**Hand-over after the customer visit: robotic 3D laser cutting cell**

The customer hot-stamps steel parts for car bodies and trims them on old presses. They want an enclosed cell in which a robot arm cuts edges and holes by laser. We expect to sell 12 cells a year.

**Work**
- First part: boron-steel channel, 660 long, 118 wide, 35 high, 1.5 mm thick. It has two 12 mm datum holes, 430 apart, and needs cuts in its top and both legs.
- Later parts: up to 1,200 × 300 mm. Tooling and part together: up to 250 kg.
- Cut edges within ±0.5 mm.
- Loading takes an operator about 30 s. Cutting must go on meanwhile, and the swap itself may take 6 s at most.
- Loading height 800 to 1,100 mm.
- Two shifts, in a dusty press hall. Cutting fume must be drawn off.

**Site**
- Plot 4.5 m wide and 7.5 m long, including services and loading area. Service doors may open into the side aisles.
- Finished cell no more than 2.6 m high.
- A gangway starts 2.8 m in front of the cell's front wall.
- Concrete floor; anchoring is allowed.
- The hall crane lifts 1.5 t, with the hook up to 6 m. Lorry beds are 2.45 m wide.
- Supplies: 400 V three-phase, 30 kW; nitrogen at 20 bar; air at 6 bar.

**Safety**
- No laser light may get out while the operator loads.
- Guards to ISO 13857; any presence-sensing device placed to ISO 13855.
- Losing the air supply must not release a part.
- Fitters must be able to get inside. With them in there, the axes may move only under a hand-held enabling device, and the laser stays off.

# The design

## What the brief fixes

Loading takes 30 s and the swap 6 s, so a second part must be ready while the first is cut. The channel has legs on both sides, so the head must get at three faces. The 2.8 m gangway limits the loading bay, and the lorry limits the cabin's frame.

I assume that tooling keeps its 250 kg within 200 mm of the turning axis.

## Getting parts past a light-tight wall

| Choice | Option | Verdict |
|---|---|---|
| Loading | One station behind a door | Laser waits 30 s per part |
| | Two shuttles side by side | Each tilting frame is 2.7 m over its arms; 5.4 m exceeds the plot |
| | **Half-turn table in the wall** | One 3.2 m opening serves both stations |
| Far leg | Fixed part, arm reaches round | Nozzle at y = 631 puts the wrist centre 480 mm further, at y = 151, where it hits the table's beam |
| | **Part turns on a trunnion** | Every face can be turned to the arm |
| Table drive | Pinion on a slewing ring of 300 mm radius | 0.12 mm tooth play becomes 0.41 mm at the part's end |
| | **Pinion and gear ahead of a cycloidal reducer** | The same play is divided by 35.61: about 0.02 mm; the reducer's own play adds 0.30 mm for each arcminute |
| Table motion | Endless turning | Needs slip rings and rotary unions |
| | **180° out and back** | Cables twist half a turn in the hollow reducer |

The trunnions stand 690 mm from the table's axis, 960 mm high. Parts rest at 975 mm. The frames are 1,810 mm between end plates, which leaves room for a 1,200 mm part, valves and hoses.

## The table and its 8 mm slit

A dark screen turns with the beam and closes the opening to an 8 mm slit. A ring of brushes covers the slit, and rubber flaps close the gap round the base. An inductive switch under each wing must see its wing before the laser is enabled.

- **Inertia:** two stations of 560 kg (frame with the first part's fixture 310, and the full 250 on top, so a little high) × 0.75 m², plus beam and arms of 1,270 kg × 0.9 m², give about 2,000 kg m² (masses estimated).
- **Swap:** 180° at 51.6°/s with 1 s ramps takes 3.5 + 1.0 = 4.5 s.
- **Torque:** 2,000 × 0.9 rad/s² = 1,800 N m. The axis is rated at 3,100 and peaks at 7,800 N m.
- **Motor:** 15.8 N m × 299.5 = 4,730 N m before losses, at 2,580 rpm.
- **Pinion:** at peak, 7,800 / 35.61 / 0.143 m = 1.5 kN on teeth of module 2, 25 mm wide. Root stress is about 100 MPa, low for hardened 42CrMo4.
- **End stop:** full speed carries ½ × 2,000 × 0.9² = 810 J, too much for a small buffer. The drive therefore slows to 2°/s before a station, where 1.2 J remains.

## Trunnions and frames

Payload gives 2,500 N × 0.2 m = 500 N m. The frame adds at most 235 kg × 9.81 × 0.22 m = 507 N m. The sum of 1,007 N m is inside the 1,100 N m rating. The motor gives 9.55 × 145 = 1,385 N m before losses, up to the 2,000 rpm at which that torque makes its 2 kW; that is 83°/s, so a full load turns slower than the axis's 120°/s.

Each frame has two 120 × 80 × 5 rails. On its weak side, taken as simply supported, a central 2,500 N bends the pair 0.39 mm. That uses much of the ±0.5 mm, so heavy fixtures need their cutting paths corrected by tilt angle.

The idle bearing floats 2.5 mm each way; a 30 K rise lengthens the frame 0.65 mm. Hose and sensor lead pass through its hollow shaft from a three-turn coil, which allows ±180°.

The part sits on four nests and is located by a round and a diamond pin. Each toggle clamp presses with 55 N m / 0.115 m = 480 N and locks past centre, so it holds without air.

## An arm that reaches the far corner

The arm is bought: 25 kg, 1,850 mm reach. Head, slide and collision sensor weigh about 8 kg.

It stands 2,100 mm behind the table's axis, clear of the 1,592 mm sweep. With the nozzle straight down it reaches about 1,870 mm from J1. The far corner of a 1,200 × 300 part is 1,671 mm away.

| Axis | Need, N m (estimated masses) | Rated / peak | Motor × ratio |
|---|---|---|---|
| J1 | 122 kg m² × 6.6 rad/s² = 800 | 1,300 / 3,300 | 1,687 |
| J2 | (40×0.4 + 40×1.1 + 12×1.9) × 9.81 = 810 | 1,300 / 3,300 | 1,687 |
| J3 | (40×0.35 + 12×1.1) × 9.81 = 270 | 600 / 1,500 | 755 |
| J4 | 12 × 9.81 × 0.3 = 35 | 110 / 280 | 192 |
| J5 | 35 | 110 / 230 | 152 |
| J6 | 8 × 9.81 × 0.14 = 11 | 55 / 130 | 102 |

A ±15 mm slide holds the nozzle's stand-off. It lifts 4.3 kg, or 42 N, against 350 N rated.

## A cabin that fits the lorry

The riser's foot reaches past the main rear wall, so a rear bay gives the arm its room. The bay's frame bolts on, which keeps the main frame to 2,372 mm over its brushes. Walls are double-skinned, with steel behind every upright seam. In the three inlet panels, air enters low and leaves high, so there is no straight way out for light.

The filter draws 2,500 m³/h: 22 m/s in the 200 mm duct, whose mouth is below and to one side of the work.

## Making twelve a year

Nothing here justifies casting patterns or press tools.

| Pieces | Material | Process and what it asks |
|---|---|---|
| Base, riser, beam, trunnion arms | S355 plate and tube, S235 skins | Cut, folded, welded, stress-relieved; 3 mm stock on the arm pads and cheeks for milling |
| Swinging frames | S355 tube and plate, S235 band | Sawn, welded; both end seats milled on one axis |
| Pinion, centre gear | 42CrMo4 | Turned, hobbed, induction-hardened |
| Faceplates, idle shafts, housings | C45 | Turned; centring registers |
| Fixture plates and posts | S355, C45 | Cut or turned, blackened |
| Cabin frame, screen frame, fence | S235 tube | Sawn, welded |
| Panels, roof, door, console | DC01, mostly 2 and 3 mm | Laser-cut, folded, powder-coated |
| Head adapter | 6061-T6 | Milled, spigot and holes in one set-up |

Bought: arm, head, 3 kW laser, reducers, servos, clamps, chiller, filter and controls.

## Cables, hoses and fibre

The table's servo cables, leads and air run through a floor tie into the base, up the table's bore and along the beam. Hand holes reach both turns. Fibre, water and gas hang from a spring balancer under the roof; the fibre's bends are laid out at 200 mm radius.

## Assembly and service

1. Anchor the base and riser, which are one weldment.
2. Lower in the index unit, built on the bench, then the beam.
3. Dowel and bolt the trunnion arms; fit frames, fixtures and screen.
4. Mount the robot arm and head.
5. Set the skirts, scrap trays and fume duct. Lower the cabin frame over them, bolt on the bay, then hang panels, roof and door.
6. Connect services and erect the fence.

The whole cell is about 6.4 t, but the heaviest lift stays below the 1,270 kg of the complete beam. The two roof eyes lift only the bare main frame, with a third sling at the rear.

## Check against the brief

| Target | Verdict |
|---|---|
| 12 a year | Met: no dedicated tooling |
| Load while cutting | Met: two stations |
| Swap in 6 s | To be tested: 4.5 s plus the creep |
| 250 kg | Drive torque met within 200 mm of the axis: 1,007 of 1,100 N m; tilting load on the table's bearings to be tested |
| First part's top and legs; later 1,200 × 300 parts | Met on reach; cutting paths to be tested |
| ±0.5 mm | To be tested; before release, the frame's bend, the reducers' own play and the arm's path error must be added up against it |
| Loading height | Met: 975 mm |
| Two shifts, dust | To be tested |
| Fume drawn off | To be tested |
| Plot, height | Met without the sliding gate, whose room is still to be worked out: 4.08 × 6.63 m; 2.33 m over the eyes |
| Gangway | Met without the sliding gate: 2.54 m |
| Lorry, crane | Met: 2,372 mm; under 1.27 t, estimated; the cabin frame's top is at about 4.1 m as it clears the arm |
| 30 kW at 400 V | Met: laser 10, chiller 5, filter 3, arm 4.5, trunnions 4, 24 V supply 1 = 27.5 kW; the table turns with the laser off |
| Nitrogen, air | Met: head rated to 20 bar, clamps for 6 bar |
| No light out | To be tested; floor, eaves and roof seams are caulked on site |
| ISO 13857 | Through the mesh met on nominal sizes: wings pass 123 mm behind its outer face, 120 needed. With 3 mm to spare, the gap must be measured once the posts are anchored. Over and under the panels met: the wings, from 540 to 1,430 mm high, are within an arm's length, and panels from 165 to 1,980 mm would let an arm reach them. The panels therefore rise to 2,235 mm, 2,200 needed, and end 20 mm above the floor, the most allowed; mortar fills any dip under them. A tube of the same height narrows the gap between fence and wall to 20 mm; that too is the most allowed, so it must be measured over its whole height once the posts are anchored |
| ISO 13855 | **Missed** |
| Air loss | Met: clamps lock past centre |
| Fitters inside | Met with the door open and the key switch on teach: 680 × 2,098 mm doorway, enabling switch, laser off. Nothing senses a fitter shut inside, so the guard lock holds four keys, one for each fitter to take in; until every key is back, the laser stays off and the axes move only on the enabling switch. With the door shut, the need is met only for those who carry a key: anyone else has just the stop button and the lock's inside release. At most four may go in |

The missed ISO 13855 distance comes from keeping the bay short. At the wings' lower edge the light curtain is 296 mm from the sweep, measured level. Even at peak torque the table needs 2,000 × 0.9 / 7,800 = 0.23 s to stop, while a person covers 370 mm at 1.6 m/s. A sliding gate must take the curtain's place and stay locked until everything in the bay stands still; its room on the plot and the seconds it costs per part have to be worked out. Nothing senses a person already inside the bay; the reset stands at the gate, in view of all of it. A floor scanner must keep the table, the outer trunnion and its clamps still while anyone is in there, and its view past the low panels has to be tested.

The arm's own joint ranges would let it hit walls and roof, so it depends on the controller's safe zones.

The model that follows doesn't yet have the sliding gate or the floor scanner. Both protect people, so the cell can't be released to you until they are built in and proven.

design.py (build123d, millimetres) builds the pieces and their assembly, and ends with product, the parts list, where each made piece names the folder of its shop programs. Its other words: bodies: what moves as one, the first standing still; joins: how the copies of a body hold; joints: a tree, each at 0 in the pose drawn; stops: copies that meet at the end of a range; couples: gears, screws, belts and cables; cables: drawn only; order: each copy with the way it comes from, and how far; show: about six seconds of the product at work; stands: false if it is held, hung or bolted down; mounted: what a wall, door or bench holds; carries: the load of its use; yearly: how many are made in a year; spec: the ratings, loads, sizes and flows of such a product; drives: what moves each axis; tools: tool points with their payload. Part 1 of 7:

FILE: design.py
"""Robotic 3D laser cutting cell: a cabin with one arm, a two-station H positioner in its front wall, and a fenced loading bay."""

from collections import defaultdict
from contextlib import contextmanager
from functools import cache
from itertools import accumulate, pairwise, product as pairs
from math import acos, asin, ceil, cos, degrees, hypot, pi, radians, sin, tan

from build123d import *


# -------------------- Patterns of points

def circle_of(diameter, count, start=0):
    return [(diameter / 2 * cos(a), diameter / 2 * sin(a)) for a in (radians(start + 360 * k / count) for k in range(count))]


def four(x, y):
    return [(a * x, b * y) for a, b in pairs(SIDES, SIDES)]


def moved(spots, x, y):
    return [(x + a, y + b) for a, b in spots]


def corners_of(x0, y0, x1, y1):
    return [(x0, y0), (x1, y0), (x1, y1), (x0, y1)]


def both_sides(half):
    """The outline that the points on the right make with their mirror image."""
    return [*half, *((-x, y) for x, y in reversed(half))]


# -------------------- Sizes

RIGHT, LEFT, BACK, FORE, UP, DOWN = (Vector(v) for v in ((1, 0, 0), (-1, 0, 0), (0, 1, 0), (0, -1, 0), (0, 0, 1), (0, 0, -1)))
SIDES = (1, -1)
ON_FLOOR = (Align.CENTER, Align.CENTER, Align.MIN)

# Materials and finishes
DC01, S235, S355, C45, CRMO, ALU = "steel DC01", "mild steel S235", "structural steel S355", "steel C45", "alloy steel 42CrMo4", "aluminium 6061-T6"
CABIN, WHITE, DARK, SLATE = "#dddbd6 paint", "#eceae5 paint", "#3b424c paint", "#66707f paint"
YELLOW, GREY, BLACK, PLASTIC, ZINC = "#f5a81c paint", "#c8cac9 paint", "blackened steel", "black plastic", "zinc steel"

# Metric screws: pitch, clearance hole, cap head, button head (across, high)
PITCH = {4: 0.7, 5: 0.8, 6: 1, 8: 1.25, 10: 1.5, 12: 1.75, 16: 2, 20: 2.5}
CLEAR = {4: 4.5, 5: 5.5, 6: 6.6, 8: 9, 10: 11, 12: 13.5, 16: 17.5, 20: 22}
CAP_HEAD = {4: 7, 5: 8.5, 6: 10, 8: 13, 10: 16, 12: 18, 16: 24, 20: 30}
BUTTON_HEAD = {4: (7.6, 2.2), 5: (9.5, 2.75), 6: (10.5, 3.3), 8: (14, 4.4)}
COUNTERBORE = {6: (11, 7), 12: (20, 13)}
WASHER, OVERSIZE = {6: (18, 1.6), 8: (24, 2), 10: (20, 2)}, {6: 10, 10: 13}  # captive washers, and the holes under them that take up a weldment's scatter
NUT_HOLE, NUT_LONG = {5: 7, 6: 9, 8: 11}, {5: 10, 6: 12, 8: 14}  # blind rivet nuts, wherever a wall is thinner than its screw
DRILL_POINT = tan(radians(90 - 118 / 2))
LEAD_IN, SLIP_12, SLIP_16 = 1, 12.03, 16.03  # a chamfer, and the holes that dowels slide into
SHANK_GRIP = {(6, 16): 0, (6, 20): 0.03, (12, 40): 0.04, (16, 60): 0.04}  # on a diamond dowel's round half; the head's is a light m6 fit, shut in between two blind holes

# Sheet and plate
SKIN, LINER, THICK_SHEET, PLATE = 2, 3, 6, 25
BEND_RADIUS, PANEL_RADIUS = {1.5: 3, 2: 2, 3: 3, 6: 8, 8: 10}, 6  # inside, for each thickness, and for the cabin's long panels
SEAM = 0.5  # half the gap between two panels
FACING = 3  # stock on a weldment's mounting face, milled off after welding and stress relief
EARTH_STUD = 20  # high

# Table base; the origin lies on the table's axis
BASE_LONG, BASE_WIDE, DECK, SEAT_HALF = (420, 490), (510, 380), (430, 440), 410  # half sizes
WEB_HALF, WEB_THICK, WEB_HIGH, RIB, RIB_AT = 340, 12, 130, (140, 90), (-275, 0, 275)
DECK_Z = PLATE + WEB_HIGH
SEAT_TOP = DECK_Z + 2 * PLATE
BASE_ANCHORS = [*four(350, 460), *four(480, 310), (170, -460), (-170, -460)]
EDGE_HOLE, EDGE_HOLES_X, EDGE_HOLES_IN = 10, range(-400, 401, 160), 15  # a row along the front and rear edges of floor and deck
SEAT_BOLTS, SEAT_DOWELS, DECK_BORE = [*four(375, 375), *four(140, 375)], [(-260, -375), (260, 375)], 360
TIE, TIE_X, WAY_HOLE = (120, 80, 4), 137, 62  # floor ties to the arm's riser; the right one is the cable way
WAY_Z = PLATE + TIE[1] / 2 + 4
BASE_HAND_HOLE, RISER_HAND_HOLE, RISER_HAND_Z = (170, 90), 140, 185  # they reach the two turns of the cable way

# Index unit round a hollow cycloidal reducer of the RV-320C size
INDEX_D, CARRIER_D, CASE_SPIGOT, INDEX_BORE, RING_BORE = 436, 345, 380, 138, 370
PEDESTAL_BORE, CARRIER_DOWELS, PEDESTAL_DOWEL_DEPTH = 200, circle_of(290, 2), 27  # a round and a diamond dowel stand in each face of the pedestal
FIT, WELDMENT_FIT = 0.1, 0.15  # the play of a turned or ground register, and of one that is milled in a weldment's plate
CARRIER_Z, CASE_Z, RING_Z, GEAR_Z, LID_Z, BEAM_BOTTOM = 279, 315, 371, 434, 500, 540
CARRIER_BOLTS, CASE_BOLTS, GEAR_BOLTS = circle_of(290, 12, 15), circle_of(408, 16, 11.25)[1:-1], circle_of(155, 6)
MODULE, GEAR_TEETH, PINION_TEETH, GEAR_WIDE, BACKLASH, GEAR_BORE = 2, 143, 17, 25, 0.12, 130
INDEX_RATIO, MOTOR_X = 35.61, MODULE * (GEAR_TEETH + PINION_TEETH) / 2
PINION_HUB, PINION_LENGTHS = 44, (30, 17, 49)  # teeth, the hob's run-out, hub
LID_LONG, CABLE_TUBE, TUBE_FLANGE, TUBE_SCREWS = 500, (108, 4, 240), 140, circle_of(126, 4, 45)
FOOT_BOLTS, FOOT_DOWELS = [(x, s * 115) for x, s in pairs((-130, 0, 130), SIDES)], [(-65, -115), (65, 115)]
DOG, DOG_Y, DOG_SCREWS = (70, 25, 80), 205, (-20, 20)
STOP_BLOCK, STOP_EDGE, STOP_Y, OVERRUN = (70, 105, 50), 20, 209, 6  # the dog meets the block's face this far past a station
BUFFER, BUFFER_SEAT, BUFFER_Z = (25, 30), (30, 25), 288  # it takes the 1.2 J of the table's creep speed; the drive's safe limits allow no more near a station
TUNNEL_BORE, TUNNEL_HIGH, TUNNEL_ARC = 446, 130, 80  # the dog passes the wall in a tunnel that no straight ray gets through
NIPPLE_RECESS, NIPPLE_Z, BEAM_EARTH = (20, 12), GEAR_Z + GEAR_WIDE / 2, (-150, 0)
SERVO_SQUARE, SERVO_PILOT, SERVO_FLANGE, SERVO_BOLTS = 130, 110, 12, circle_of(145, 4, 45)
TABLE_SHAFT, TRUNNION_SHAFT, KEY_WIDE, PILOT_DEPTH = (28, 58), (24, 50), 8, 7

# Beam
BEAM_HALF, BOX_START, BOX_HALF, BOX_WALL, BOX_TOP = 1300, 970, 240, 15, 1230
BEAM_FLOOR, FLOOR_HALF, KNEE, RIDGE_Z, RIDGE = 20, 156, (225, 850), 1255, (80, 80, 5)  # floor plate and ridge tube
FLOOR_TOP, FLOOR_WAIST, BEAM_FOOT = BEAM_BOTTOM + BEAM_FLOOR, FLOOR_HALF + 8, 280  # the floor's middle, this far to each side, is a plate of its own
RIDGE_NOTCH = RIDGE[0] + 2  # in the box walls; it takes the ridge tube and the screen's coated foot rail
BRACKET, BRACKET_Z = (96, 50), 860  # it grips the cables over the table's bore: its leg's place and its half width
HATCH, HATCH_AT, HATCH_SCREWS, BOARD_SCREWS = (375, 285), 208, four(175, 130), list(pairs((-150, 0, 150), (-47, 47)))  # AT: up the slope from the knee
PORT, PORT_AT, PORT_SCREWS, LABEL, LABEL_AT = 168, (645, 208), [(-68, 0), (68, 0)], (245, 60), 383
BOARD, STANDOFF, BUS_SOCKET, SENSOR_SOCKET = (320, 114, 1.6), 12, (112, 32), (-112, 32)

# Dark screen that turns with the beam
SCREEN_TOP, SCREEN_TUBE, SHIM = 1430, (80, 30, 3), 4  # a shim at each end of the beam is chosen to suit
WING_START = BEAM_HALF + SHIM
MULLION_X = (WING_START + SCREEN_TUBE[1] / 2) / 3
INFILL_SCREWS, WING_BOLTS = [(x, 26) for x in (-395, -132, 132, 395)], [(18, 700), (-18, 1100)]

# Trunnion arm: u runs from the axis toward the beam, v up, w outward from the cheek's inner face
STATION_Y, AXIS_Z, CHEEK_X = 690, 960, 1015
ARM_ROOT, ARM_HALF, ARM_NOSE, ARM_SKIN = STATION_Y - BOX_HALF - 2 * PLATE, 160, 50, 8
ARM_PLAN = [(-ARM_HALF, 79), (200, 79), (350, 199), (ARM_ROOT, 199)]  # (u, w) of the outer web's inner face
ARM_FLANGE = [(-30, 260), (210, 260), (280, 185)]  # (w, v)
ARM_BOLTS, ARM_DOWELS, ARM_WAY = list(pairs((45, 115, 190), (220, -220))), [(8, 232), (8, -232)], ((110, 0), 100)  # the cables' way
LEDGE = FACING  # the flange stands on a ledge of its pad, and a diamond dowel in its upper hole sets it along the beam
HOOD, HOOD_HALF, HOOD_SCREWS = [(-150, 85), (-150, 330), (190, 330), (314, 185)], 108, (-80, 160)
LOOP, LOOP_TURNS, LOOP_W, LOOP_PITCH = 150, 3, 290, 52  # hose and lead lie coiled in the idle end's hood

# Trunnion drive round a cycloidal reducer of the RV-160E size, and idle bearing
RV_FLANGE, RV_BODY, RV_OUTPUT, RV_FLANGE_W, RV_OUTPUT_W, RV_BACK, TRUNNION_RATIO = 280, 230, 200, -30, -55, 60, 145
RV_BOLTS, OUTPUT_BOLTS, ADAPTER_BOLTS, FACE_BOLTS = circle_of(255, 12, 15), circle_of(160, 8, 22.5), circle_of(176, 4), circle_of(240, 8, 22.5)
OUTPUT_DOWEL, FACE_DOWEL, ADAPTER_SPIGOT = (80, 0), (120, 0), 120
FACEPLATE, FACE_W, REGISTER, HOSE_BORE = 290, -85, (100, 5), 56
END_SEAT = FACEPLATE + 4
BEARING, BEARING_W, BEARING_FLOAT, RETAINER = (80, 140, 33), -5, 2.5, 5
SHAFT_SEAT, HOUSING_SEAT = BEARING[0] + 0.02, BEARING[1] + 0.02  # m5 and H7
CAP_SCREWS, RETAINER_SCREWS, CAP_BORE, RV_SEAT = circle_of(68, 4), circle_of(162, 4, 45), 48, RV_FLANGE + 4

# Fixture frame, about the middle of the trunnion's axis
CRADLE_HALF, CRADLE_WIDE, CRADLE_TOP, CRADLE_TUBE, DECK_THICK = CHEEK_X + FACE_W - PLATE, 320, -160, (80, 120, 5), 15
CRADLE_BOTTOM, CRADLE_INSIDE, DECK_HALF = CRADLE_TOP - CRADLE_TUBE[1], CRADLE_WIDE - CRADLE_TUBE[0], CRADLE_HALF - CRADLE_TUBE[0]
UPRIGHT, UPRIGHT_CUT = 150, 60
DECK_WINDOWS = [(330, 805, 222, 70), (90, 245, 205, 25)]  # from x, to x, half width, radius
REST_PINS = (-765, -650, 650)
FRONT_BOX, REAR_BOX = [(-316, -158), (-71, -158), (-71, 162), (-170, 162), (-316, 135)], [(-70, -158), (200, -158), (200, 195), (-70, 195)]
VALVE_DEPTH, FRONT_PILLARS, REAR_PILLARS = 110, [(-250, 60), (-200, -100)], [(165, 115), (165, -115)]
VALVES, VALVES_AT, VALVE_SCREWS, HOSE_SLOT = (44, 150, 70), (160, 0), [(0, -65), (0, 65)], ((-25, -30), 40, 130)
HOSE_HOLE, HOSE_AT, CONDUIT_AT, CONDUIT_DEPTH = 40, (35, 62), (-280, -125), 30

# Fixture
FIXTURE, FIXTURE_WING, FIXTURE_THICK, SPACER = (330, 200), (435, 120), 20, (40, 32)
SPACER_SEAT, SLUG_WINDOW = (SPACER[0] + 1, 2), (200, 100)  # spot faces in the deck, and the way down for beam and slugs
FIXTURE_Z = CRADLE_TOP - SPACER_SEAT[1] + SPACER[1] + FIXTURE_THICK
FIXTURE_BOLTS, FIXTURE_DOWELS, FIXTURE_EYES = four(288, 175), [(0, 175), (0, -175)], four(235, 170)
CLAMPS, CLAMP_Y, CLAMP_PIVOT, CLAMP_SCREWS = [(-160, -1), (160, -1), (-270, 1), (270, 1)], 115, 190, [(-28, 0), (28, 0)]
CLAMP_UPRIGHT, CLAMP_OPEN = 90, 105  # the arms open past upright, so that the part lifts out between their spindles
NEST, BLOCK, BLOCK_Y, BLOCK_SCREWS = (40, 125), (120, 70, 135, 25, 15), 60, [(x, 50) for x in (-42, 0, 42)]
BLOCK_RIB, BLOCK_RIB_X, BLOCK_HOLES = 40, 21, list(pairs((-25, 25), (65, 87, 109)))
REST_PAD, REST_PAD_AT, PAD_SCREWS, BLIND_M8 = (70, 120, 30), (275, -85), [(0, -35), (0, 35)], 20
WORK = (660, 2 * BLOCK_Y - 2, 35, 1.5)  # the part on station A; the blocks guide it onto the pins
PINS, PIN, PIN_SHANK = [(-215, 0), (215, 0)], (12, 10), (6, 9)  # a round and a diamond pin to DIN 6321 in its datum holes
PIN_POST, PIN_SPIGOT = NEST[1] - 2, (16, FIXTURE_THICK - 1)  # lower than the nests, which alone set the height

# Six-axis arm, bought complete, on its riser
ROBOT_Y, RISER_TOP, RISER_HALF, RISER_FOOT, ROBOT_BOLTS = 2100, 300, 210, 320, four(170, 170)
RISER_ANCHORS, RISER_EARTH, ROBOT_DOWELS = [(x, ROBOT_Y + y) for x, y in four(275, 275)], (260, ROBOT_Y - 50), [(-182, 0), (182, 0)]
SHOULDER, LOWER_ARM, ELBOW, FOREARM, FLANGE = (150, 525), 790, (230, 150), 670, 100
ARM_POSE = (0, -20, 20, 0, 25, 0)  # parked above the table's sweep
ARM_RANGES = ((-180, 180), (-90, 135), (-180, 80), (-360, 360), (-125, 125), (-360, 360))  # the arm's own; its controller's safe zones keep it off walls and roof, and the fibre off the forearm
ARM_DRIVES = ((1300, 3300, 150), (1300, 3300, 150), (600, 1500, 150), (110, 280, 250), (110, 230, 250), (55, 130, 250))  # rated, peak, speed
ARM_RATIOS = (118, 118, 118, 80, 80, 80)
# Hollow reducers of J1 to J4: flange, length, bore, motor offset, motor square, motor length
LARGE, MEDIUM, SMALL = (250, 110, 50, 92, 130, 220), (222, 100, 44, 76, 100, 190), (160, 75, 30, 57, 80, 150)
MODULE_FLANGE, BASE_TOP, ARM_SIDE = (25, 45), 215, 130
WRIST_MOTOR, WRIST_MOTOR_X, PULLEYS, BELT_Y = (60, 130), 480, (40, 40), (104, 118)
WRIST_HALF, FORK_HALF = 52, 100
WAVE_D, J5_FLEX, J5_HUB, J6_CASE, J6_FLEX, J6_RACE = 124, 83, 102, 90, 66, 80  # strain wave gears: size 32 at J5, size 25 at J6

# Cutting head and its slide, along the J6 axis
ADAPTER, ADAPTER_THICK = (96, 42, 100), 16  # width, reach below and above the axis
ISO_BOLTS, ISO_DOWEL, ISO_REGISTER = circle_of(50, 4, 45), (25, 0), 31.5  # ISO 9409-1-50-4-M6
BREAKAWAY, BREAKAWAY_SCREWS = (84, 20), circle_of(68, 4)  # each half of the crash mount, and the tapped holes on its tool side
SLIDE, SLIDE_AT, SLIDE_SCREWS, SLIDE_DOWELS, SLIDE_TRAVEL = (90, 50, 194), 70, four(32, 14), [(-32, 0), (32, 0)], 15
HEAD_LONG, HEAD_HOLES, HEAD_DOWELS, HEAD_HOLES_AT, NOZZLE_REACH, CARRIAGE = 377.5, four(42, 30), [(0, -30), (0, 30)], 139.3, 380, (100, 12, 110)
HEAD_AXIS = SLIDE_AT + SLIDE[1] / 2 + CARRIAGE[1] + 32
LENS, LENS_Z, NOZZLE_THREAD = (28, 5), (85, 150, 260), 11  # cover glass, focusing lens, collimator
GAS_PORT, WATER_PORTS, PORT_REACH = 58, (276, 320), 42

# Cabin
HALF_WIDTH, FRONT, DEPTH, EAVE = 1900, -40, 2450, 2258
BAY_HALF, BAY_DEPTH = 950, 740  # the rear bay gives room for the arm's elbow
REAR, BAY_REAR = FRONT + DEPTH, FRONT + DEPTH + BAY_DEPTH
CORNER_CUT, CORNER_LEG = 110, 190
PAN_DEPTH, ROOF_PAN_DEPTH, LAP = 40, 52, 20  # each liner laps behind the next pan
# Steel lies behind every upright seam. Floor, eaves and roof seams are caulked against light on site; the beads are left out
WALL = PAN_DEPTH + LINER
WIDE_PANEL, NARROW_PANEL, FRONT_PANEL, OPENING_TOP = 760, 550, 635, 1460  # side and rear panel widths
WALL_HALF = HALF_WIDTH - CORNER_LEG
FILLER_PANEL, FRONT_HIGH = 2 * WALL_HALF - 5 * FRONT_PANEL, EAVE - OPENING_TOP
FRONT_SEAMS = [-WALL_HALF + k * FRONT_PANEL for k in range(6)] + [WALL_HALF]
SIDE_SEAMS = list(accumulate((FRONT + CORNER_LEG, NARROW_PANEL, WIDE_PANEL, WIDE_PANEL)))
PANEL_SCREW, ROOF_WIDTH, ROOF_SCREWS, END_ROOF_SCREWS = 80, 630, (150, 480), (150, 410)  # screws from the seams
POCKET, POCKET_ARC, POCKET_Y, EYE_Y, EYE_BOSS = 300, 178, 210, 300, (40, 30)  # the eyes lift only the bare main frame, 560 kg, with a third sling round its rear beam
RAIL, COLUMN, HEADER, SEAL_POST = (80, 80, 4), (120, 80, 4), (80, 100, 4), (100, 80, 4)  # frame tubes
TUBE, RAIL_MID = RAIL[0], RAIL[0] / 2
FRONT_LINE, REAR_LINE, BAY_LINE = FRONT + WALL + RAIL_MID, REAR - WALL - RAIL_MID, BAY_REAR - WALL - RAIL_MID  # middle planes of the frame
SIDE_LINE, BAY_SIDE_LINE = HALF_WIDTH - WALL - RAIL_MID, BAY_HALF - WALL - RAIL_MID
COLUMN_IN, COLUMN_SCREWS, BOSS = 140, (400, EAVE - 400), (20, 15)
JAMB, BAY_JAMB = (half - COLUMN_IN - COLUMN[0] / 2 for half in (HALF_WIDTH, BAY_HALF))
SIDE_START, SIDE_LENGTH = FRONT_LINE + RAIL_MID, REAR_LINE - FRONT_LINE - TUBE
MOUTH = BAY_SIDE_LINE - RAIL_MID + COLUMN[0]
MOUTH_X, SPLICE, SPLICE_SCREWS = MOUTH - COLUMN[0] / 2, 200, (120, 170)  # the bay's frame is bolted on, so that the main frame is 2364 deep on the lorry
COVER_LEG = 40  # an angle laps each inside corner of the bay
SIDE_ANCHORS, BAY_ANCHORS, SKIRT_ANCHORS = (350, 1850), (-500, 500), (300, 800)
# The frame closes round the screen to a slit
RUNNING_GAP, OPENING_HALF, TUBE_FACE = 8, JAMB - SEAL_POST[0], FRONT + WALL
SCREEN_HALF, HEADER_BOTTOM, SKIRT_TOP = OPENING_HALF - RUNNING_GAP, SCREEN_TOP + RUNNING_GAP, BEAM_BOTTOM - RUNNING_GAP
BRUSH_FOOT, BRUSH_LINE, BRUSH_END = 22, 13, 150  # its width on the tube, and its screws from the tube's edge and from its own ends
FLAP, FLAP_LAP, SKIRT_GAP = 1.5, 25, 3  # the steel skirts follow base and index unit at this gap, and a rubber flap backs it
SKIRT_SEAM, SKIRT_START, SKIRT_END = WALL_HALF - FRONT_PANEL, LID_LONG / 2 + 10, OPENING_HALF - 1
SWITCH, SWITCH_AT, SWITCH_GAP = (30, 100, 1.5), (1450, 27), 5  # thread, length and pitch of the switch under each wing
LAMP, LAMP_Y, LAMP_SCREWS, CAMERA_Y = (60, 40, 1200), 1100, (-500, 500), 1950
DUCT, DUCT_AT, GLAND, PLUG_GLAND = 200, (380, 330), 40, 100  # fume duct and cable glands; the wide one passes the arm cable's plug
SPIGOT, SUCTION, SUCTION_FOOT = (290, 180), (1480, 450), 1080  # the spigot's length and its reach inward; the duct on it ends beside the work
SUCTION_AT = (DUCT_AT[0] - WALL_HALF, REAR - SPIGOT[1] + 50)
CABLE_GLANDS, FIBRE_GLANDS = [(230, 200), (380, 200), (530, 200)], [(380, 2050), (480, 2050), (560, 200)]
INLET, INLET_ROWS = 70, (500, 1900)  # air comes in through the pan's row of holes and leaves by the liner's, under the roof
VALVE_PLATE, VALVE_X, AIR_Z, GAS_Z, LINE_VALVE, LINE_VALVE_SCREWS = (120, 460), -300, 1300, 1600, (80, 70, 60), [(30, 45), (-30, -45)]
FRAME_EARTH, CONSOLE_RIB_Z, CONSOLE_RIB_SCREWS = (1400, REAR_LINE), 1585, (-20, 20)
DOOR, DOORWAY, DOOR_SILL = (WIDE_PANEL + TUBE, 2230), (WIDE_PANEL - TUBE, EAVE - 2 * TUBE), 20  # service door, and its opening in a wall panel
DOOR_SEAL, SEAL_MARGIN, DOOR_GAP = (20, 5), 6, 3.5  # the shut door squeezes the foam by 30 %
DOOR_MIDDLE = SIDE_SEAMS[1] + WIDE_PANEL / 2
HINGE, HINGE_PIN, HINGE_Z, HINGE_REACH, HINGE_OUT = (18, 70), (10, 30), (300, 1100, 1950), 10, 32
LOCK_Z, LOCK_SCREWS, LOCK_IN, TONGUE_SCREWS, HANDLE = 1100, (-70, 70), 102, (-30, 30), (12, 180, 55, 25)
DOOR_SWING = 180 - degrees(asin((WALL + DOOR_GAP + HANDLE[2] + HANDLE[0] / 2 - 2 * HINGE_OUT) / (DOOR[0] - LOCK_IN + HINGE_REACH)))  # until the handle lies on the corner column
CABIN_STOP, CABIN_STOP_Z, CABIN_STOP_SCREWS = (70, 55), 1400, (-50, 50)  # a stop button inside, by the door
SIGN, SIGN_Z, SIGN_DEPTH = [(725, 0), (725, 96), (268, 243)], 1742, 40
BACKING, BACKING_Z = (1480, 260), 1730
BACKING_SCREWS, FLANK_SCREW = [(s * 130, z) for s, z in pairs(SIDES, (1790, 1930))], (200, 1790)
MONITOR, MONITOR_Z, VESA, BEZEL, PANE_ROOM = (415, 243, 50), 2113, 100, 9, 1.5
MONITOR_BRACKET, MONITOR_BRACKET_X = (50, 48, 22), 35
TRAY, TRAY_AT, SLUG_TRAY, SLUG_TRAY_Y = (600, 1000, 200), (520, 1020), (420, 600, 95), 820  # scrap trays; the low one lies between them on the floor ties

# Console; its own origin is the middle of its lower rear edge
CONSOLE_AT, CONSOLE_WIDE = (1920, -510, 1190), 430
CONSOLE_LINE = [(0, 510), (-105, 510), (-150, 455), (-150, 135), (-190, 122), (-258, 0)]  # (y, z) over top, face and desk
SCREEN, GLASS, SCREEN_Z, SCREEN_CUT, SCREEN_SCREWS = (245, 168), (195, 118), 325, (215, 138), (115, 76)
FACE_DEVICES, FACE_DEVICE_Z = {"Data socket": -145, "Key switch": 90, "Selector": 143}, 175
DESK_DEVICES = {"Emergency stop": -95, "Black button": -50, "White button": -10, "Red button": 35}
SECOND_RED, STRIP, DEVICE_HOLE = 78, (-140, 150, 44, 74), 22.5  # the dark strip: its round end, square end, width, disc
LIGHT_BAR, LIGHT_BAR_AT, BEACON_AT = (16, 215, 8), (200, 335), (175, -45)
CLEAT, CLEAT_Z, CLEAT_SCREWS = (24, 8), (15, 496), (-120, 120)
CONSOLE_ARM_Z, ARM_PLATE = 1560, (72, 120)  # the arm behind the console
SHELF, SHELF_AT = (550, 185, 30), (-15, -322, -130)
SHELF_RIB, CONSOLE_RIB = (165, 24), (45, 165, 44)  # the latter: from and to along the side wall, and its cut corner
HANGER_SCREWS, HANGER_WIDE = [(-195, 75), (-207, 35)], 24

# Services behind the cabin
CABINET, CABINET_AT = (800, 500, 1900), (1420, REAR + 290)
CABINET_PLATE, CABINET_STUDS, CABINET_DOOR_SCREWS = (700, 1500, 1050), (320, 720), (370, 880)
STUD_HOLE = 10  # in the mounting plate, for M8: ISO 273 coarse
SOURCE, SOURCE_AT = (600, 800, 950), (-450, BAY_REAR + 500)
CHILLER, CHILLER_AT = (700, 800, 1250), (400, BAY_REAR + 500)
FILTER, FILTER_AT = (780, 800, 1850), (DUCT_AT[0] - WALL_HALF - 30, REAR + 480)
# Units on the cabinet's plate: width, height, depth, places
SWITCHGEAR = {"Main switch": (110, 130, 100, [(-250, 600)]), "Contactor": (70, 120, 130, [(-110, 600), (-20, 600)]), "Power supply": (110, 130, 130, [(110, 600)]),
              "Safety PLC": (420, 140, 120, [(-100, 380)]), "Height control": (150, 220, 120, [(240, 400)]), "Table drive": (150, 320, 230, [(-220, 40)]),
              "Trunnion drive": (110, 320, 200, [(-40, 40), (120, 40)]), "Arm drive unit": (560, 400, 300, [(0, -400)]),
              "Fuse module": (120, 110, 110, [(250, 600)]), "Drive breakers": (120, 220, 80, [(255, 40)]),
              "Branch breakers": (270, 90, 80, [(-140, -680)]), "Earth bar": (200, 40, 30, [(150, -680)])}
SWITCH_SHAFT, CABINET_ANCHORS = (8, 20, 15), list(pairs((-300, 300), (50, 430)))  # the shaft: square, above the switch's middle, how far in
UNIT_EAR, SUPPLY_CABLE, SIDE_GLAND, SIDE_ENTRIES = 14, 26, 50, [(60, 100), (60, 200)]
PENDANT, PENDANT_Z, HOLDER_SCREWS = (204, 300, 50), 1050, [(-118, 40), (118, 40)]

# Fence
POST, MESH_TUBE = (60, 60, 3), (25, 25, 2)
POST_TOP, STUB_TOP, CAP_HIGH = 2255, 515, 6
FOOT, FOOT_THICK, FOOT_HOLE = 145, 8, 52
LUG, LUG_HOLE, EAR, STILE_GAP = (34, 30, 8), 20, 14, 22
LUG_REACH = POST[0] / 2 + LUG_HOLE
WIDE_SPAN, GATE_SPAN, LOW_SPAN = 915, 660, 760  # between the screws of a panel
TALL_PANEL, LOW_PANEL, MID_RAIL = (20, 2235), (150, 490), 1075  # heights above the floor; ISO 13857 asks 2200 at the top and 20 at most below
MESH_PITCH, MESH_HOLE = 40, 30  # ISO 13857 asks 120 behind square holes of 30 and slots of 20; the screen's wings pass at 123
MESH_SHIFT = 8  # the slanted front panels' sheets lie this much nearer the knee posts, which keeps both slots under 20
POST_HOLES, POST_HOLES_Z = (-10, 10), 1968
FENCE_START, SIDE_SLANT, FRONT_SLANT = (1735, -115), 18, 43
BEND_POST = (FENCE_START[0] - WIDE_SPAN * sin(radians(SIDE_SLANT)), FENCE_START[1] - 2 * LUG_REACH - WIDE_SPAN * cos(radians(SIDE_SLANT)))
KNEE_POST = (BEND_POST[0] - 2 * LUG_REACH - WIDE_SPAN * cos(radians(FRONT_SLANT)), BEND_POST[1] - WIDE_SPAN * sin(radians(FRONT_SLANT)))
GATE_POST = (KNEE_POST[0], KNEE_POST[1] - GATE_SPAN - 2 * LUG_REACH)
STUB_X, FRONT_STUB_Y, BARRIER_Z = 665, KNEE_POST[1] + FOOT + 2, 430
REAR_STUB_Y = FRONT_STUB_Y + LOW_SPAN + 2 * LUG_REACH
BAR, BAR_HIGH, BAR_LOW, BAR_OVER = (60, 55), 1590, 215, (140, 35)  # light-curtain channel: section, its screws' heights, its ends past them
BAR_SPAN = hypot(KNEE_POST[1] - GATE_POST[1], BAR_HIGH - BAR_LOW)
CURTAIN, CURTAIN_SCREWS = (30, 48, 1500), (200, 1370)
CURTAIN_SLOT = 10  # the curtain's upper screw sits in a slot of this length
BUTTON_BOX, BUTTON_BOX_Z, BOX_SCREWS, BOX_BUTTONS = (74, 225, 55), 1200, (-80, 80), (50, 0, -65)
BOX_LID, LEGEND, LEGEND_Z = 25, (30, 28, 2), -34
TAG, TAG_Z = (84, 84, 1.5), 1690


# -------------------- Features

PIECES = {}


def made(name, material, finish, **words):
    """Lists the piece that the function below builds as made in the shop."""
    PIECES[name] = {"folder": name.lower().replace(" ", "_"), "material": material, "finish": finish, **words}
    return cache


def bought(name, sold_as, finish, material="steel", kg=None, **words):
    """Lists the piece that the function below builds as bought."""
    PIECES[name] = {"bought": sold_as, "finish": finish, "material": material, **({"grams": round(1000 * kg)} if kg else {}), **words}
    return cache


def thread(d, start, way, length, male=False, pitch=None):
    return {"male": male, "d": d, "pitch": pitch or PITCH[d], "from": list(Vector(start)), "to": list(Vector(start) + way * length)}


def threads(d, plane, spots, depth):
    """Tapped holes that go into a bought unit from this plane."""
    return [thread(d, plane.from_local_coords(spot), -plane.z_dir, depth) for spot in spots]


def level(z, facing=UP):
    return Plane((0, 0, z), RIGHT, facing)


def drill(plane, spots, d, depth=None):
    """Holes from the plane into the open part; right through if no depth is given."""
    with Locations(plane), Locations(*spots):
        Hole(d / 2, depth)


def counterbore(plane, spots, d):
    drill(plane, spots, CLEAR[d])
    drill(plane, spots, *COUNTERBORE[d])


def lead_in(plane, d, centre=(0, 0)):
    """Chamfers the mouth of a bore that goes in from this plane."""
    with Locations(plane), Locations(centre):
        Cone(d / 2, d / 2 + LEAD_IN, LEAD_IN, align=(Align.CENTER, Align.CENTER, Align.MAX), mode=Mode.SUBTRACT)


def outline(corners, radius=0):
    with BuildSketch() as sketch:
        Polygon(*corners, align=None)
        if radius:
            fillet(sketch.vertices(), radius)
    return sketch.sketch


def oblong(width, height, radius=0, centre=(0, 0)):
    with BuildSketch() as sketch, Locations(centre):
        RectangleRounded(width, height, radius) if radius else Rectangle(width, height)
    return sketch.sketch


def annulus(outer, inner=0, centre=(0, 0)):
    with BuildSketch() as sketch, Locations(centre):
        Circle(outer / 2)
        if inner:
            Circle(inner / 2, mode=Mode.SUBTRACT)
    return sketch.sketch


def pad(sketch, start, end, plane=Plane.XY, mode=Mode.ADD):
    """Extrudes the sketch from one height above the plane to another."""
    extrude(plane.offset(start) * sketch, end - start, dir=plane.z_dir, mode=mode)


def pocket(sketch, start, end, plane=Plane.XY):
    pad(sketch, start, end, plane, Mode.SUBTRACT)


def spin(profile, mode=Mode.ADD):
    """Revolves a profile of (diameter, z) about Z."""
    revolve(Plane.XZ * outline([(d / 2, z) for d, z in profile]), Axis.Z, mode=mode)


def hollow_bar(section, length):
    """Rectangular tube (width, depth, wall) along Z, with the corners of cold-formed stock."""
    width, depth, wall = section
    pad(oblong(width, depth, 2 * wall) - oblong(width - 2 * wall, depth - 2 * wall, wall), 0, length)


def cross_holes(section, way, stations, d, aside=0, one_wall=False):
    """Holes across a tube that stands along Z, drilled from its face toward way."""
    face = Plane(way * (section[0 if way.X else 1] / 2), UP.cross(way), way)
    drill(face, [(aside, z) for z in stations], d, section[2] + 1 if one_wall else None)


def screw_holes(section, way, stations, d, aside=0, access=None, washer=False):
    """For screws that bear on the tube's wall toward way; their heads go in through the other wall."""
    cross_holes(section, way, stations, (OVERSIZE if washer else CLEAR)[d], aside, one_wall=True)
    cross_holes(section, -way, stations, access or (WASHER[d][0] + 2 if washer else CAP_HEAD[d] + 3), -aside, one_wall=True)


def mirrored(part):
    with BuildPart() as twin:
        add(part)
        mirror(about=Plane.YZ, mode=Mode.REPLACE)
    return twin.part


def diamond(d):
    """What is ground off a pin, so that it bears only toward +Y and -Y."""
    return annulus(2 * d) - outline(both_sides([(0.1 * d, -0.52 * d), (0.4 * d, 0), (0.1 * d, 0.52 * d)]))


def bush(hole, bore, wall):
    """A rubber bush with its collar under z = 0 and its barb past the wall. The insert that closes round a bundle of cables and grips it is left out"""
    with BuildPart() as ring:
        spin([(bore, -3), (hole + 8, -3), (hole + 8, 0), (hole, 0), (hole, wall), (hole + 1.6, wall), (hole - 2, wall + 5), (bore, wall + 5)])
    return ring.part


def shifted(points, gaps):
    """The line through the points with each leg moved to its left by its gap."""
    legs = [(Vector(a), (Vector(b) - Vector(a)).normalized()) for a, b in pairwise(points)]
    legs = [(start + UP.cross(way) * gap, way) for (start, way), gap in zip(legs, gaps)]
    knees = [p + u * ((q - p).cross(v).Z / u.cross(v).Z) for (p, u), (q, v) in pairwise(legs)]
    return [(p.X, p.Y) for p in (legs[0][0], *knees, Vector(points[-1]) + UP.cross(legs[-1][1]) * gaps[-1])]


def folded(points, t, radius=None):
    """The section of a folded sheet: one face runs through the points, the metal lies to their left."""
    other, r = shifted(points, [t] * (len(points) - 1)), radius or BEND_RADIUS[t]
    with BuildSketch() as sketch:
        Polygon(*points, *reversed(other), align=None)
        for k in range(1, len(points) - 1):
            a, b, c = (Vector(p) for p in points[k - 1:k + 2])
            outer, inner = (points[k], other[k]) if (b - a).cross(c - b).Z > 0 else (other[k], points[k])
            for corner, size in ((inner, r), (outer, r + t)):
                fillet(sketch.vertices().sort_by_distance((*corner, 0))[0], size)
    return sketch.sketch


def tray(corners, depth, plain=(), t=SKIN, radius=None):
    """A folded pan: its face lies on z = 0 inside the corners (anticlockwise); all sides but the plain ones have a flange."""
    bend, count = (radius or BEND_RADIUS[t]) + t, len(corners)
    gaps = [0 if k in plain else bend for k in range(count)]
    flat = shifted([corners[-1], *corners, corners[0]], [gaps[-1], *gaps])[1:-1]
    pad(outline(flat), 0, t)
    with BuildSketch() as flange:
        add(folded([(-bend, 0), (bend, 0), (bend, depth)], t, radius))
        split(bisect_by=Plane.YZ)
    for k in set(range(count)) - set(plain):
        start, end = Vector(flat[k]), Vector(flat[(k + 1) % count])
        along = (end - start).normalized()
        pad(flange.sketch, SEAM, (end - start).length - SEAM, Plane(end, along.cross(UP), -along))


# -------------------- Pieces

@bought("Earth stud", "weld-on earth stud M8 with nut and ring lug", "copper", S235)
def make_earth_stud():
    with BuildPart() as stud:
        spin([(0, 0), (16, 0), (16, 6), (13, 6), (13, 13), (8, 13), (8, EARTH_STUD), (0, EARTH_STUD)])
    return stud.part


@cache
def make_cap_screw(d, length):
    with BuildPart() as screw:
        tip = min(0.12 * d, 0.6)
        spin([(0, -length), (d - 2 * tip, -length), (d, tip - length), (d, 0), (CAP_HEAD[d], 0), (CAP_HEAD[d], 0.9 * d), (0.9 * CAP_HEAD[d], d), (0, d)])
        with BuildSketch(level(d)):
            RegularPolygon(0.4 * d, 6, major_radius=False)
        extrude(amount=-0.55 * d, mode=Mode.SUBTRACT)
    return screw.part


@cache
def make_washer_screw(d, length):
    """A cap screw on its captive washer, which lies on z = 0."""
    across, thick = WASHER[d]
    with BuildPart() as screw:
        with Locations((0, 0, thick)):
            add(make_cap_screw(d, length))
        pad(annulus(across), 0, thick)
    return screw.part


@cache
def make_button_screw(d, length):
    across, high = BUTTON_HEAD[d]
    with BuildPart() as screw:
        with BuildSketch(Plane.XZ):
            with BuildLine():
                Polyline((0.4 * d, high), (0, high), (0, -length), (d / 2, -length), (d / 2, 0), (across / 2, 0), (across / 2, 0.15 * high))
                RadiusArc((across / 2, 0.15 * high), (0.4 * d, high), -across / 2)
            make_face()
        revolve(axis=Axis.Z)
        with BuildSketch(level(high)):
            RegularPolygon(0.3 * d, 6, major_radius=False)
        extrude(amount=-0.6 * high, mode=Mode.SUBTRACT)
    return screw.part


@cache
def make_dowel(d, length):
    with BuildPart() as dowel:
        Cylinder(d / 2, length, align=ON_FLOOR)
        chamfer(dowel.edges().filter_by(GeomType.CIRCLE), d / 10)
    return dowel.part


@cache
def make_diamond_dowel(d, length):
    with BuildPart() as dowel:
        add(make_dowel(d, length))
        pad(annulus(d + SHANK_GRIP[d, length]), d / 5, length / 2)
        pocket(diamond(d), length / 2, length)
    return dowel.part


@cache
def make_rivet_nut(d):
    """Flush-headed; the bulge that setting raises behind the wall is left out"""
    with BuildPart() as nut:
        pad(annulus(NUT_HOLE[d], d), -NUT_LONG[d], 0)
    return nut.part


@cache
def make_anchor(d, grip):
    """Stud, washer and nut of a wedge anchor; what goes into the concrete is left out"""
    with BuildPart() as anchor:
        pad(annulus(d), 0, grip + 2.4 * d)
        pad(annulus(1.9 * d), grip, grip + 0.2 * d)
        with BuildSketch(level(grip + 0.2 * d)):
            RegularPolygon(0.75 * d, 6, major_radius=False)
        extrude(amount=0.85 * d)
    return anchor.part


def eyebolt(d, eye):
    """DIN 580: shank, collar and a ring of this outer diameter."""
    with BuildPart() as bolt:
        spin([(0, -1.7 * d), (d, -1.7 * d), (d, 0), (2.2 * d, 0), (2.2 * d, 0.3 * d), (1.4 * d, 0.65 * d), (0, 0.65 * d)])
        with Locations(Plane.XZ.shift_origin((0, 0, eye / 2 + 0.1 * d))):
            Torus(0.39 * eye, 0.11 * eye, rotation=(0, 0, -90))
    return bolt.part


def flat_plate(sketch, thick, *holes):
    """A cut plate on z = 0. holes: (spots, diameter)."""
    with BuildPart() as plate:
        pad(sketch, 0, thick)
        for spots, d in holes:
            drill(level(thick), spots, d)
    return plate.part


CENTRE = [(0, 0)]


def edge_holes(edge):
    return list(pairs(EDGE_HOLES_X, (edge - EDGE_HOLES_IN, EDGE_HOLES_IN - edge))), EDGE_HOLE


@made("Base floor", S355, WHITE)
def make_base_floor():
    (a, b), (c, d) = BASE_LONG, BASE_WIDE
    return flat_plate(outline(both_sides([(a, -b), (a, -d), (c, -d), (c, d), (a, d), (a, b)]), 30), PLATE, (BASE_ANCHORS, 19), edge_holes(b))


WEB = corners_of(-WEB_HALF, 0, WEB_HALF - WEB_THICK, WEB_HIGH)


@made("Base web", S355, WHITE)
def make_base_web():
    return flat_plate(outline(WEB), WEB_THICK)


@made("Base side web", S355, WHITE)
def make_base_side_web():
    return flat_plate(outline(WEB) - oblong(*BASE_HAND_HOLE, 40, (TIE_X, WEB_HIGH / 2)), WEB_THICK)


@made("Base rear web", S355, WHITE)
def make_base_rear_web():
    return flat_plate(outline(WEB), WEB_THICK, ([(-TIE_X, WAY_Z - PLATE)], WAY_HOLE))


@bought("Way bush", "split cable bush with strain relief for a 62 hole in plate of 12", "black rubber", "rubber EPDM")
def make_way_bush():
    return bush(WAY_HOLE, WAY_HOLE - 8, WEB_THICK)


@made("Base rib", S355, WHITE)
def make_base_rib():
    return flat_plate(outline([(0, 0), (RIB[0], 0), (RIB[1], WEB_HIGH), (0, WEB_HIGH)]), WEB_THICK)


@made("Base deck", S355, WHITE)
def make_base_deck():
    return flat_plate(oblong(2 * DECK[0], 2 * DECK[1], 30), PLATE, (SEAT_BOLTS, 16), (SEAT_DOWELS, 12), (CENTRE, DECK_BORE), edge_holes(DECK[1]))


@made("Seat plate", S355, WHITE)
def make_seat_plate():
    return flat_plate(oblong(2 * SEAT_HALF, 2 * SEAT_HALF, 20), PLATE, (SEAT_BOLTS + CARRIER_BOLTS, CLEAR[16]), (CARRIER_DOWELS + SEAT_DOWELS, SLIP_12), (CENTRE, INDEX_BORE))


STOP_X, BUFFER_AT = -DOG[0] / 2 - OVERRUN, (0, BUFFER_Z - SEAT_TOP)


@made("Stop block", S355, WHITE)
def make_stop_block():
    """Its face lies on z = 0; the buffer is sunk in it, so that the dog cannot crush it."""
    width, high, thick = STOP_BLOCK
    with BuildPart() as block:
        pad(outline(corners_of(-STOP_EDGE, 0, width - STOP_EDGE, high)), -thick, 0)
        drill(Plane.XY, [BUFFER_AT], *BUFFER_SEAT)
        drill(Plane.XY, [BUFFER_AT], 10)
    return block.part


@made("Stop block mirrored", S355, WHITE)
def make_stop_block_mirrored():
    return mirrored(make_stop_block())


@bought("Buffer", "rubber buffer 25 x 30 with M10 stud", "black rubber", "rubber NR", threads=[thread(10, (0, 0, 0), DOWN, 20, True)])
def make_buffer():
    with BuildPart() as buffer:
        d, high = BUFFER
        spin([(0, -20), (10, -20), (10, 0), (d, 0), (d, high - 6), (d - 5, high), (0, high)])
    return buffer.part


SWITCH_IN = TUBE + RUNNING_GAP - SWITCH_GAP


@bought("Station switch", "two-channel inductive safety switch M30, flush, range 10, 24 V, with lock nut", "#e8cf2a plastic", "brass", 0.2, threads=[thread(SWITCH[0], (0, 0, 0), DOWN, SWITCH_IN, True, SWITCH[2])])
def make_station_switch():
    """Its lock nut stands on z = 0, and it looks along -Z."""
    d, length, _ = SWITCH
    with BuildPart() as switch:
        pad(annulus(d), -SWITCH_IN, length - SWITCH_IN)
        with BuildSketch():
            RegularPolygon(18, 6, major_radius=False)
        extrude(amount=5)
    return switch.part


@made("Stop dog", C45, BLACK)
def make_stop_dog():
    width, thick, high = DOG
    return flat_plate(oblong(width, thick), high, ([(x, 0) for x in DOG_SCREWS], CLEAR[12]), (CENTRE, 12))


@made("Dog tunnel", S235, WHITE)
def make_dog_tunnel():
    with BuildPart() as tunnel:
        with BuildSketch(Plane.XZ):
            add(outline(corners_of(TUNNEL_BORE / 2, 0, TUNNEL_BORE / 2 + SKIN, TUNNEL_HIGH)))
        revolve(axis=Axis.Z, revolution_arc=TUNNEL_ARC)
    return tunnel.part


@made("Pedestal", S355, WHITE)
def make_pedestal():
    return flat_plate(annulus(CASE_SPIGOT, PEDESTAL_BORE), CARRIER_Z - SEAT_TOP, (CARRIER_BOLTS, CLEAR[16]), (CARRIER_DOWELS, 12))


INDEX_UNIT = "hollow cycloidal reducer RV-320C, 35.61:1, with main bearings and lip seal"
CARRIER_FACE, CASE_FACE, DOG_FACE = level(CARRIER_Z, DOWN), level(RING_Z), level(CASE_Z, DOWN)
DOG_HOLES = [(x, DOG_Y) for x in DOG_SCREWS]


@bought("Index carrier", INDEX_UNIT, "steel", kg=46, threads=threads(16, CARRIER_FACE, CARRIER_BOLTS, 30))
def make_index_carrier():
    with BuildPart() as carrier:
        spin([(INDEX_BORE, CARRIER_Z), (CARRIER_D, CARRIER_Z), (CARRIER_D, 335), (CARRIER_D - 20, 335), (CARRIER_D - 20, 365), (CARRIER_D, 365), (CARRIER_D, 390), (INDEX_BORE, 390),
              (INDEX_BORE, 360.05), (INDEX_BORE + 20.1, 360.05), (INDEX_BORE + 20.1, 344.95), (INDEX_BORE, 344.95)])
        for spot in circle_of(262, 3, 60):
            pad(annulus(80, centre=spot), 390, 402)
        drill(CARRIER_FACE, CARRIER_BOLTS, 16, 30)
        drill(CARRIER_FACE, CARRIER_DOWELS, SLIP_12, 16)
    return carrier.part


@bought("Index case", INDEX_UNIT, BLACK, kg=30, threads=threads(12, CASE_FACE, CASE_BOLTS, 28) + threads(12, DOG_FACE, DOG_HOLES, 24))
def make_index_case():
    bore = CARRIER_D + 0.1
    with BuildPart() as case:
        spin([(bore, CASE_Z - 15), (CASE_SPIGOT, CASE_Z - 15), (CASE_SPIGOT, CASE_Z), (INDEX_D, CASE_Z), (INDEX_D, RING_Z), (CASE_SPIGOT, RING_Z), (CASE_SPIGOT, RING_Z + 9), (CASE_SPIGOT - 2, RING_Z + 10),
              (bore, RING_Z + 10), (bore, 364.95), (bore - 20, 364.95), (bore - 20, 335.05), (bore, 335.05)])
        drill(CASE_FACE, CASE_BOLTS, 12, 28)
        drill(DOG_FACE, DOG_HOLES, 12, 24)
        drill(DOG_FACE, [(0, DOG_Y)], SLIP_12, 18)
    return case.part


@bought("Index input", INDEX_UNIT, "steel", kg=4, threads=threads(8, level(GEAR_Z), GEAR_BOLTS, 20))
def make_index_input():
    with BuildPart() as sleeve:
        spin([(114, 345), (INDEX_BORE + 20, 345), (INDEX_BORE + 20, 360), (INDEX_BORE - 0.1, 360), (INDEX_BORE - 0.1, 390.05), (180, 390.05), (180, GEAR_Z), (GEAR_BORE - 0.03, GEAR_Z), (GEAR_BORE - 0.03, GEAR_Z + 8), (114, GEAR_Z + 8)])
        drill(level(GEAR_Z), GEAR_BOLTS, 8, 20)
    return sleeve.part


def teeth(count):
    """The outline of a 20 degree involute spur gear with a tooth on +X."""
    pitch = MODULE * count / 2
    base, tip, root = pitch * cos(radians(20)), pitch + MODULE, pitch - 1.25 * MODULE
    involute = lambda r: tan(acos(min(base / r, 1))) - acos(min(base / r, 1))
    half = lambda r: (pi * MODULE - BACKLASH) / (4 * pitch) + involute(pitch) - involute(r)
    polar = lambda r, a: (r * cos(a), r * sin(a))
    start = max(base, root)
    with BuildLine() as tooth:
        for s in SIDES:
            ThreePointArc(*(polar(r, s * half(r)) for r in (start, (start + tip) / 2, tip)))
            if root < base:
                Line(polar(root, s * half(root)), polar(base, s * half(base)))
        Line(polar(tip, -half(tip)), polar(tip, half(tip)))
        Line(polar(root, half(root)), polar(root, 2 * pi / count - half(root)))
    return Face(Wire([place * edge for place, edge in pairs(PolarLocations(0, count), tooth.edges())]))


@made("Centre gear", CRMO, "steel")
def make_centre_gear():
    with BuildPart() as gear:
        pad(teeth(GEAR_TEETH), 0, GEAR_WIDE)
        spin([(0, 0), (GEAR_BORE + 2 * LEAD_IN, 0), (GEAR_BORE, LEAD_IN), (GEAR_BORE, GEAR_WIDE), (0, GEAR_WIDE)], Mode.SUBTRACT)
        drill(level(GEAR_WIDE), GEAR_BOLTS, CLEAR[8])
    return gear.part


PINION_Z, PINION_LONG = GEAR_Z - 3, sum(PINION_LENGTHS)
PINION_SEAT, KEYWAY_DEEP, KEYWAY_LONG = BEAM_BOTTOM - TABLE_SHAFT[1] - PINION_Z, 3.3, 38
KEYWAY_END, KEYWAY_RELIEF = PINION_LONG - KEYWAY_LONG, (36, 4)  # a groove in the bore, in which the slotting tool runs out
PINION_TIP, PINION_NECK, HUB_START = MODULE * (PINION_TEETH + 2), MODULE * (PINION_TEETH - 3), sum(PINION_LENGTHS[:2])
HUB_STEP = HUB_START + 4

@made("Pinion", CRMO, "steel")
def make_pinion():
    wide, neck, bore = PINION_LENGTHS[0], PINION_NECK, TABLE_SHAFT[0]
    with BuildPart() as pinion:
        pad(teeth(PINION_TEETH), 0, wide)
        spin([(0, wide), (neck, wide), (neck, HUB_START), (PINION_TIP, HUB_START), (PINION_TIP, HUB_STEP), (PINION_HUB, HUB_STEP), (PINION_HUB, PINION_LONG), (0, PINION_LONG)])
        spin([(0, 0), (CLEAR[8], 0), (CLEAR[8], PINION_SEAT), (bore, PINION_SEAT), (bore, PINION_LONG - LEAD_IN), (bore + 2 * LEAD_IN, PINION_LONG), (0, PINION_LONG)], Mode.SUBTRACT)
        pocket(oblong(bore / 2 + KEYWAY_DEEP, KEY_WIDE, centre=(bore / 4 + KEYWAY_DEEP / 2, 0)), KEYWAY_END, PINION_LONG)
        pocket(annulus(KEYWAY_RELIEF[0]), KEYWAY_END, KEYWAY_END + KEYWAY_RELIEF[1])
    return pinion.part


RING_HIGH, LID_THICK, RING_RECESS, LID_SPIGOT = LID_Z - RING_Z, BEAM_BOTTOM - LID_Z, 11, 4.5
RING_REGISTER, NIPPLE_FACE = CASE_SPIGOT + FIT, Plane((INDEX_D / 2, 0, NIPPLE_Z - RING_Z), BACK, RIGHT)


@made("Gear ring", S355, WHITE)
def make_gear_ring():
    with BuildPart() as ring:
        pad(annulus(INDEX_D, RING_BORE), 0, RING_HIGH)
        for face in (level(0, DOWN), level(RING_HIGH)):
            drill(face, CENTRE, RING_REGISTER, RING_RECESS)
            lead_in(face, RING_REGISTER)
        drill(level(RING_HIGH), CASE_BOLTS, CLEAR[12])
        drill(NIPPLE_FACE, CENTRE, *NIPPLE_RECESS)
        with Locations(NIPPLE_FACE.offset(-NIPPLE_RECESS[1])):
            Cone(0, NIPPLE_RECESS[0] / 2, NIPPLE_RECESS[0] / 2 * DRILL_POINT, align=(Align.CENTER, Align.CENTER, Align.MAX), mode=Mode.SUBTRACT)
        drill(NIPPLE_FACE, CENTRE, 8, (INDEX_D - RING_BORE) / 2 + 1)
    return ring.part


@bought("Grease nipple", "grease nipple DIN 71412 A M8 x 1", ZINC, threads=[thread(8, (0, 0, 0), DOWN, 8, True, 1)])
def make_grease_nipple():
    with BuildPart() as nipple:
        spin([(2, -8), (8, -8), (8, 0), (10, 0), (10, 3), (5, 5), (6.5, 8), (4, 10), (2, 10)])
    return nipple.part


MOTOR_BOLTS = [(MOTOR_X + x, y) for x, y in SERVO_BOLTS]
LID_BORES, LID_DOWEL_DEPTH = (CABLE_TUBE[0] + 1, PINION_HUB + 12), 22
LID_TAPS = ((MOTOR_BOLTS, 8, 24), (TUBE_SCREWS, 5, 15))


@made("Gear lid", S355, WHITE)
def make_gear_lid():
    top = level(LID_THICK)
    with BuildPart() as lid:
        with BuildSketch():
            SlotOverall(LID_LONG, INDEX_D)
        extrude(amount=LID_THICK)
        spin([(0, -LID_SPIGOT), (CASE_SPIGOT - 2 * LEAD_IN, -LID_SPIGOT), (CASE_SPIGOT, LEAD_IN - LID_SPIGOT), (CASE_SPIGOT, 0), (0, 0)])
        drill(top, CENTRE, LID_BORES[0])
        drill(top, [(MOTOR_X, 0)], LID_BORES[1])
        drill(top, [(MOTOR_X, 0)], SERVO_PILOT, PILOT_DEPTH)
        lead_in(top, SERVO_PILOT, (MOTOR_X, 0))
        counterbore(top, CASE_BOLTS, 12)
        for spots, d, depth in LID_TAPS:
            drill(top, spots, d, depth)
        drill(top, FOOT_BOLTS, 16)
        drill(top, FOOT_DOWELS, 12, LID_DOWEL_DEPTH)
    return lid.part


@made("Cable tube", S235, GREY)
def make_cable_tube():
    d, wall, length = CABLE_TUBE
    return flat_plate(annulus(d, d - 2 * wall), length)


@made("Tube flange", S235, GREY)
def make_tube_flange():
    return flat_plate(annulus(TUBE_FLANGE, CABLE_TUBE[0] + 0.4), THICK_SHEET, (TUBE_SCREWS, CLEAR[5]))


def servo(square, length, shaft, pilot=0, bolts=()):
    """Flange on z = 0 with the shaft toward -Z; stator, brake and encoder cap follow along +Z, the plugs sit on the cap."""
    half, cut = square / 2, 0.3 * square
    with BuildPart() as motor:
        pad(oblong(square, square, 0.06 * square), 0, SERVO_FLANGE)
        pad(outline(both_sides([(half - cut, -half), (half, cut - half), (half, half - cut), (half - cut, half)])), SERVO_FLANGE, 0.65 * length)
        spin([(0, 0.65 * length), (0.94 * square, 0.65 * length), (0.94 * square, 0.84 * length), (0.72 * square, 0.85 * length), (0.72 * square, length - 14), (0, length - 14)])
        for s in SIDES:
            pad(annulus(0.2 * square, centre=(0, s * 0.18 * square)), length - 14, length)
        if pilot:
            pad(annulus(pilot - 0.03), -6, 0)
            drill(level(SERVO_FLANGE), bolts, CLEAR[8], SERVO_FLANGE)
        spin([(0, -6), (shaft + 0.1, -6), (shaft + 0.1, 19.95), (0.5 * square + 1, 19.95), (0.5 * square + 1, 0.6 * length + 0.05), (0, 0.6 * length + 0.05)], Mode.SUBTRACT)
    return motor.part


def rotor(square, length, shaft, reach, keyed=False):
    """The magnet drum with its shaft; a keyed one has a DIN 6885 key and an M8 centre hole."""
    with BuildPart() as drum:
        spin([(0, -reach), (shaft - 1, -reach), (shaft - 0.02, 0.5 - reach), (shaft - 0.02, 20), (0.5 * square, 20), (0.5 * square, 0.6 * length), (0, 0.6 * length)])
        if keyed:
            pad(oblong(7, KEY_WIDE - 0.02, centre=(shaft / 2 - 0.5, 0)), -46, -16)
            drill(level(-reach), CENTRE, 8, 20)
    return drum.part


TABLE_SERVO, TRUNNION_SERVO = (SERVO_SQUARE, 300), (SERVO_SQUARE, 210)


@bought("Table servo", "AC servo motor 400 V 5 kW, 15.8 N m, 3000 rpm, 24 V brake, absolute encoder", PLASTIC, kg=15)
def make_table_servo():
    return servo(*TABLE_SERVO, TABLE_SHAFT[0], SERVO_PILOT, SERVO_BOLTS)


@bought("Table rotor", PIECES["Table servo"]["bought"], "steel", kg=4, threads=threads(8, level(-TABLE_SHAFT[1], DOWN), CENTRE, 20))
def make_table_rotor():
    return rotor(*TABLE_SERVO, *TABLE_SHAFT, True)


@made("Beam foot", S355, WHITE)
def make_beam_foot():
    return flat_plate(oblong(2 * BEAM_FOOT, 2 * FLOOR_WAIST) - oblong(MOTOR_X + 150, 150, 10, (MOTOR_X / 2, 0)), BEAM_FLOOR, (FOOT_BOLTS, CLEAR[16]), (FOOT_DOWELS, SLIP_12))


@made("Beam floor", S355, WHITE)
def make_beam_floor():
    with BuildPart() as floor:
        pad(outline(corners_of(BEAM_FOOT, -BOX_HALF - PLATE, BEAM_HALF, BOX_HALF + PLATE)), 0, BEAM_FLOOR)
        for s in SIDES:
            pocket(oblong(2 * BOX_START - 20, 300, 30, (0, s * (FLOOR_WAIST + 150))), 0, BEAM_FLOOR)
    return floor.part


@made("Cable bracket", S235, WHITE)
def make_cable_bracket():
    leg, half = BRACKET
    with BuildPart() as bracket:
        pad(folded([(half, BRACKET_Z), (-leg, BRACKET_Z), (-leg, FLOOR_TOP)], THICK_SHEET), -half, half, Plane.XZ)
        drill(level(BRACKET_Z), CENTRE, WAY_HOLE, THICK_SHEET)
    return bracket.part


@bought("Bracket bush", "split cable bush with strain relief for a 62 hole in plate of 6", "black rubber", "rubber EPDM")
def make_bracket_bush():
    return bush(WAY_HOLE, WAY_HOLE - 8, THICK_SHEET)


FLANK_TOP, FLANK_KNEE = Vector(0, -RIDGE[0] / 2 - 5.5, RIDGE_Z - 10), Vector(0, -KNEE[0], KNEE[1])
SLOPE = Plane(FLANK_KNEE, RIGHT, RIGHT.cross(FLANK_TOP - FLANK_KNEE))
PORTS = [(s * PORT_AT[0], PORT_AT[1]) for s in SIDES]
LABEL_SCREWS = [(s * (LABEL[0] / 2 - 12), 0) for s in SIDES]
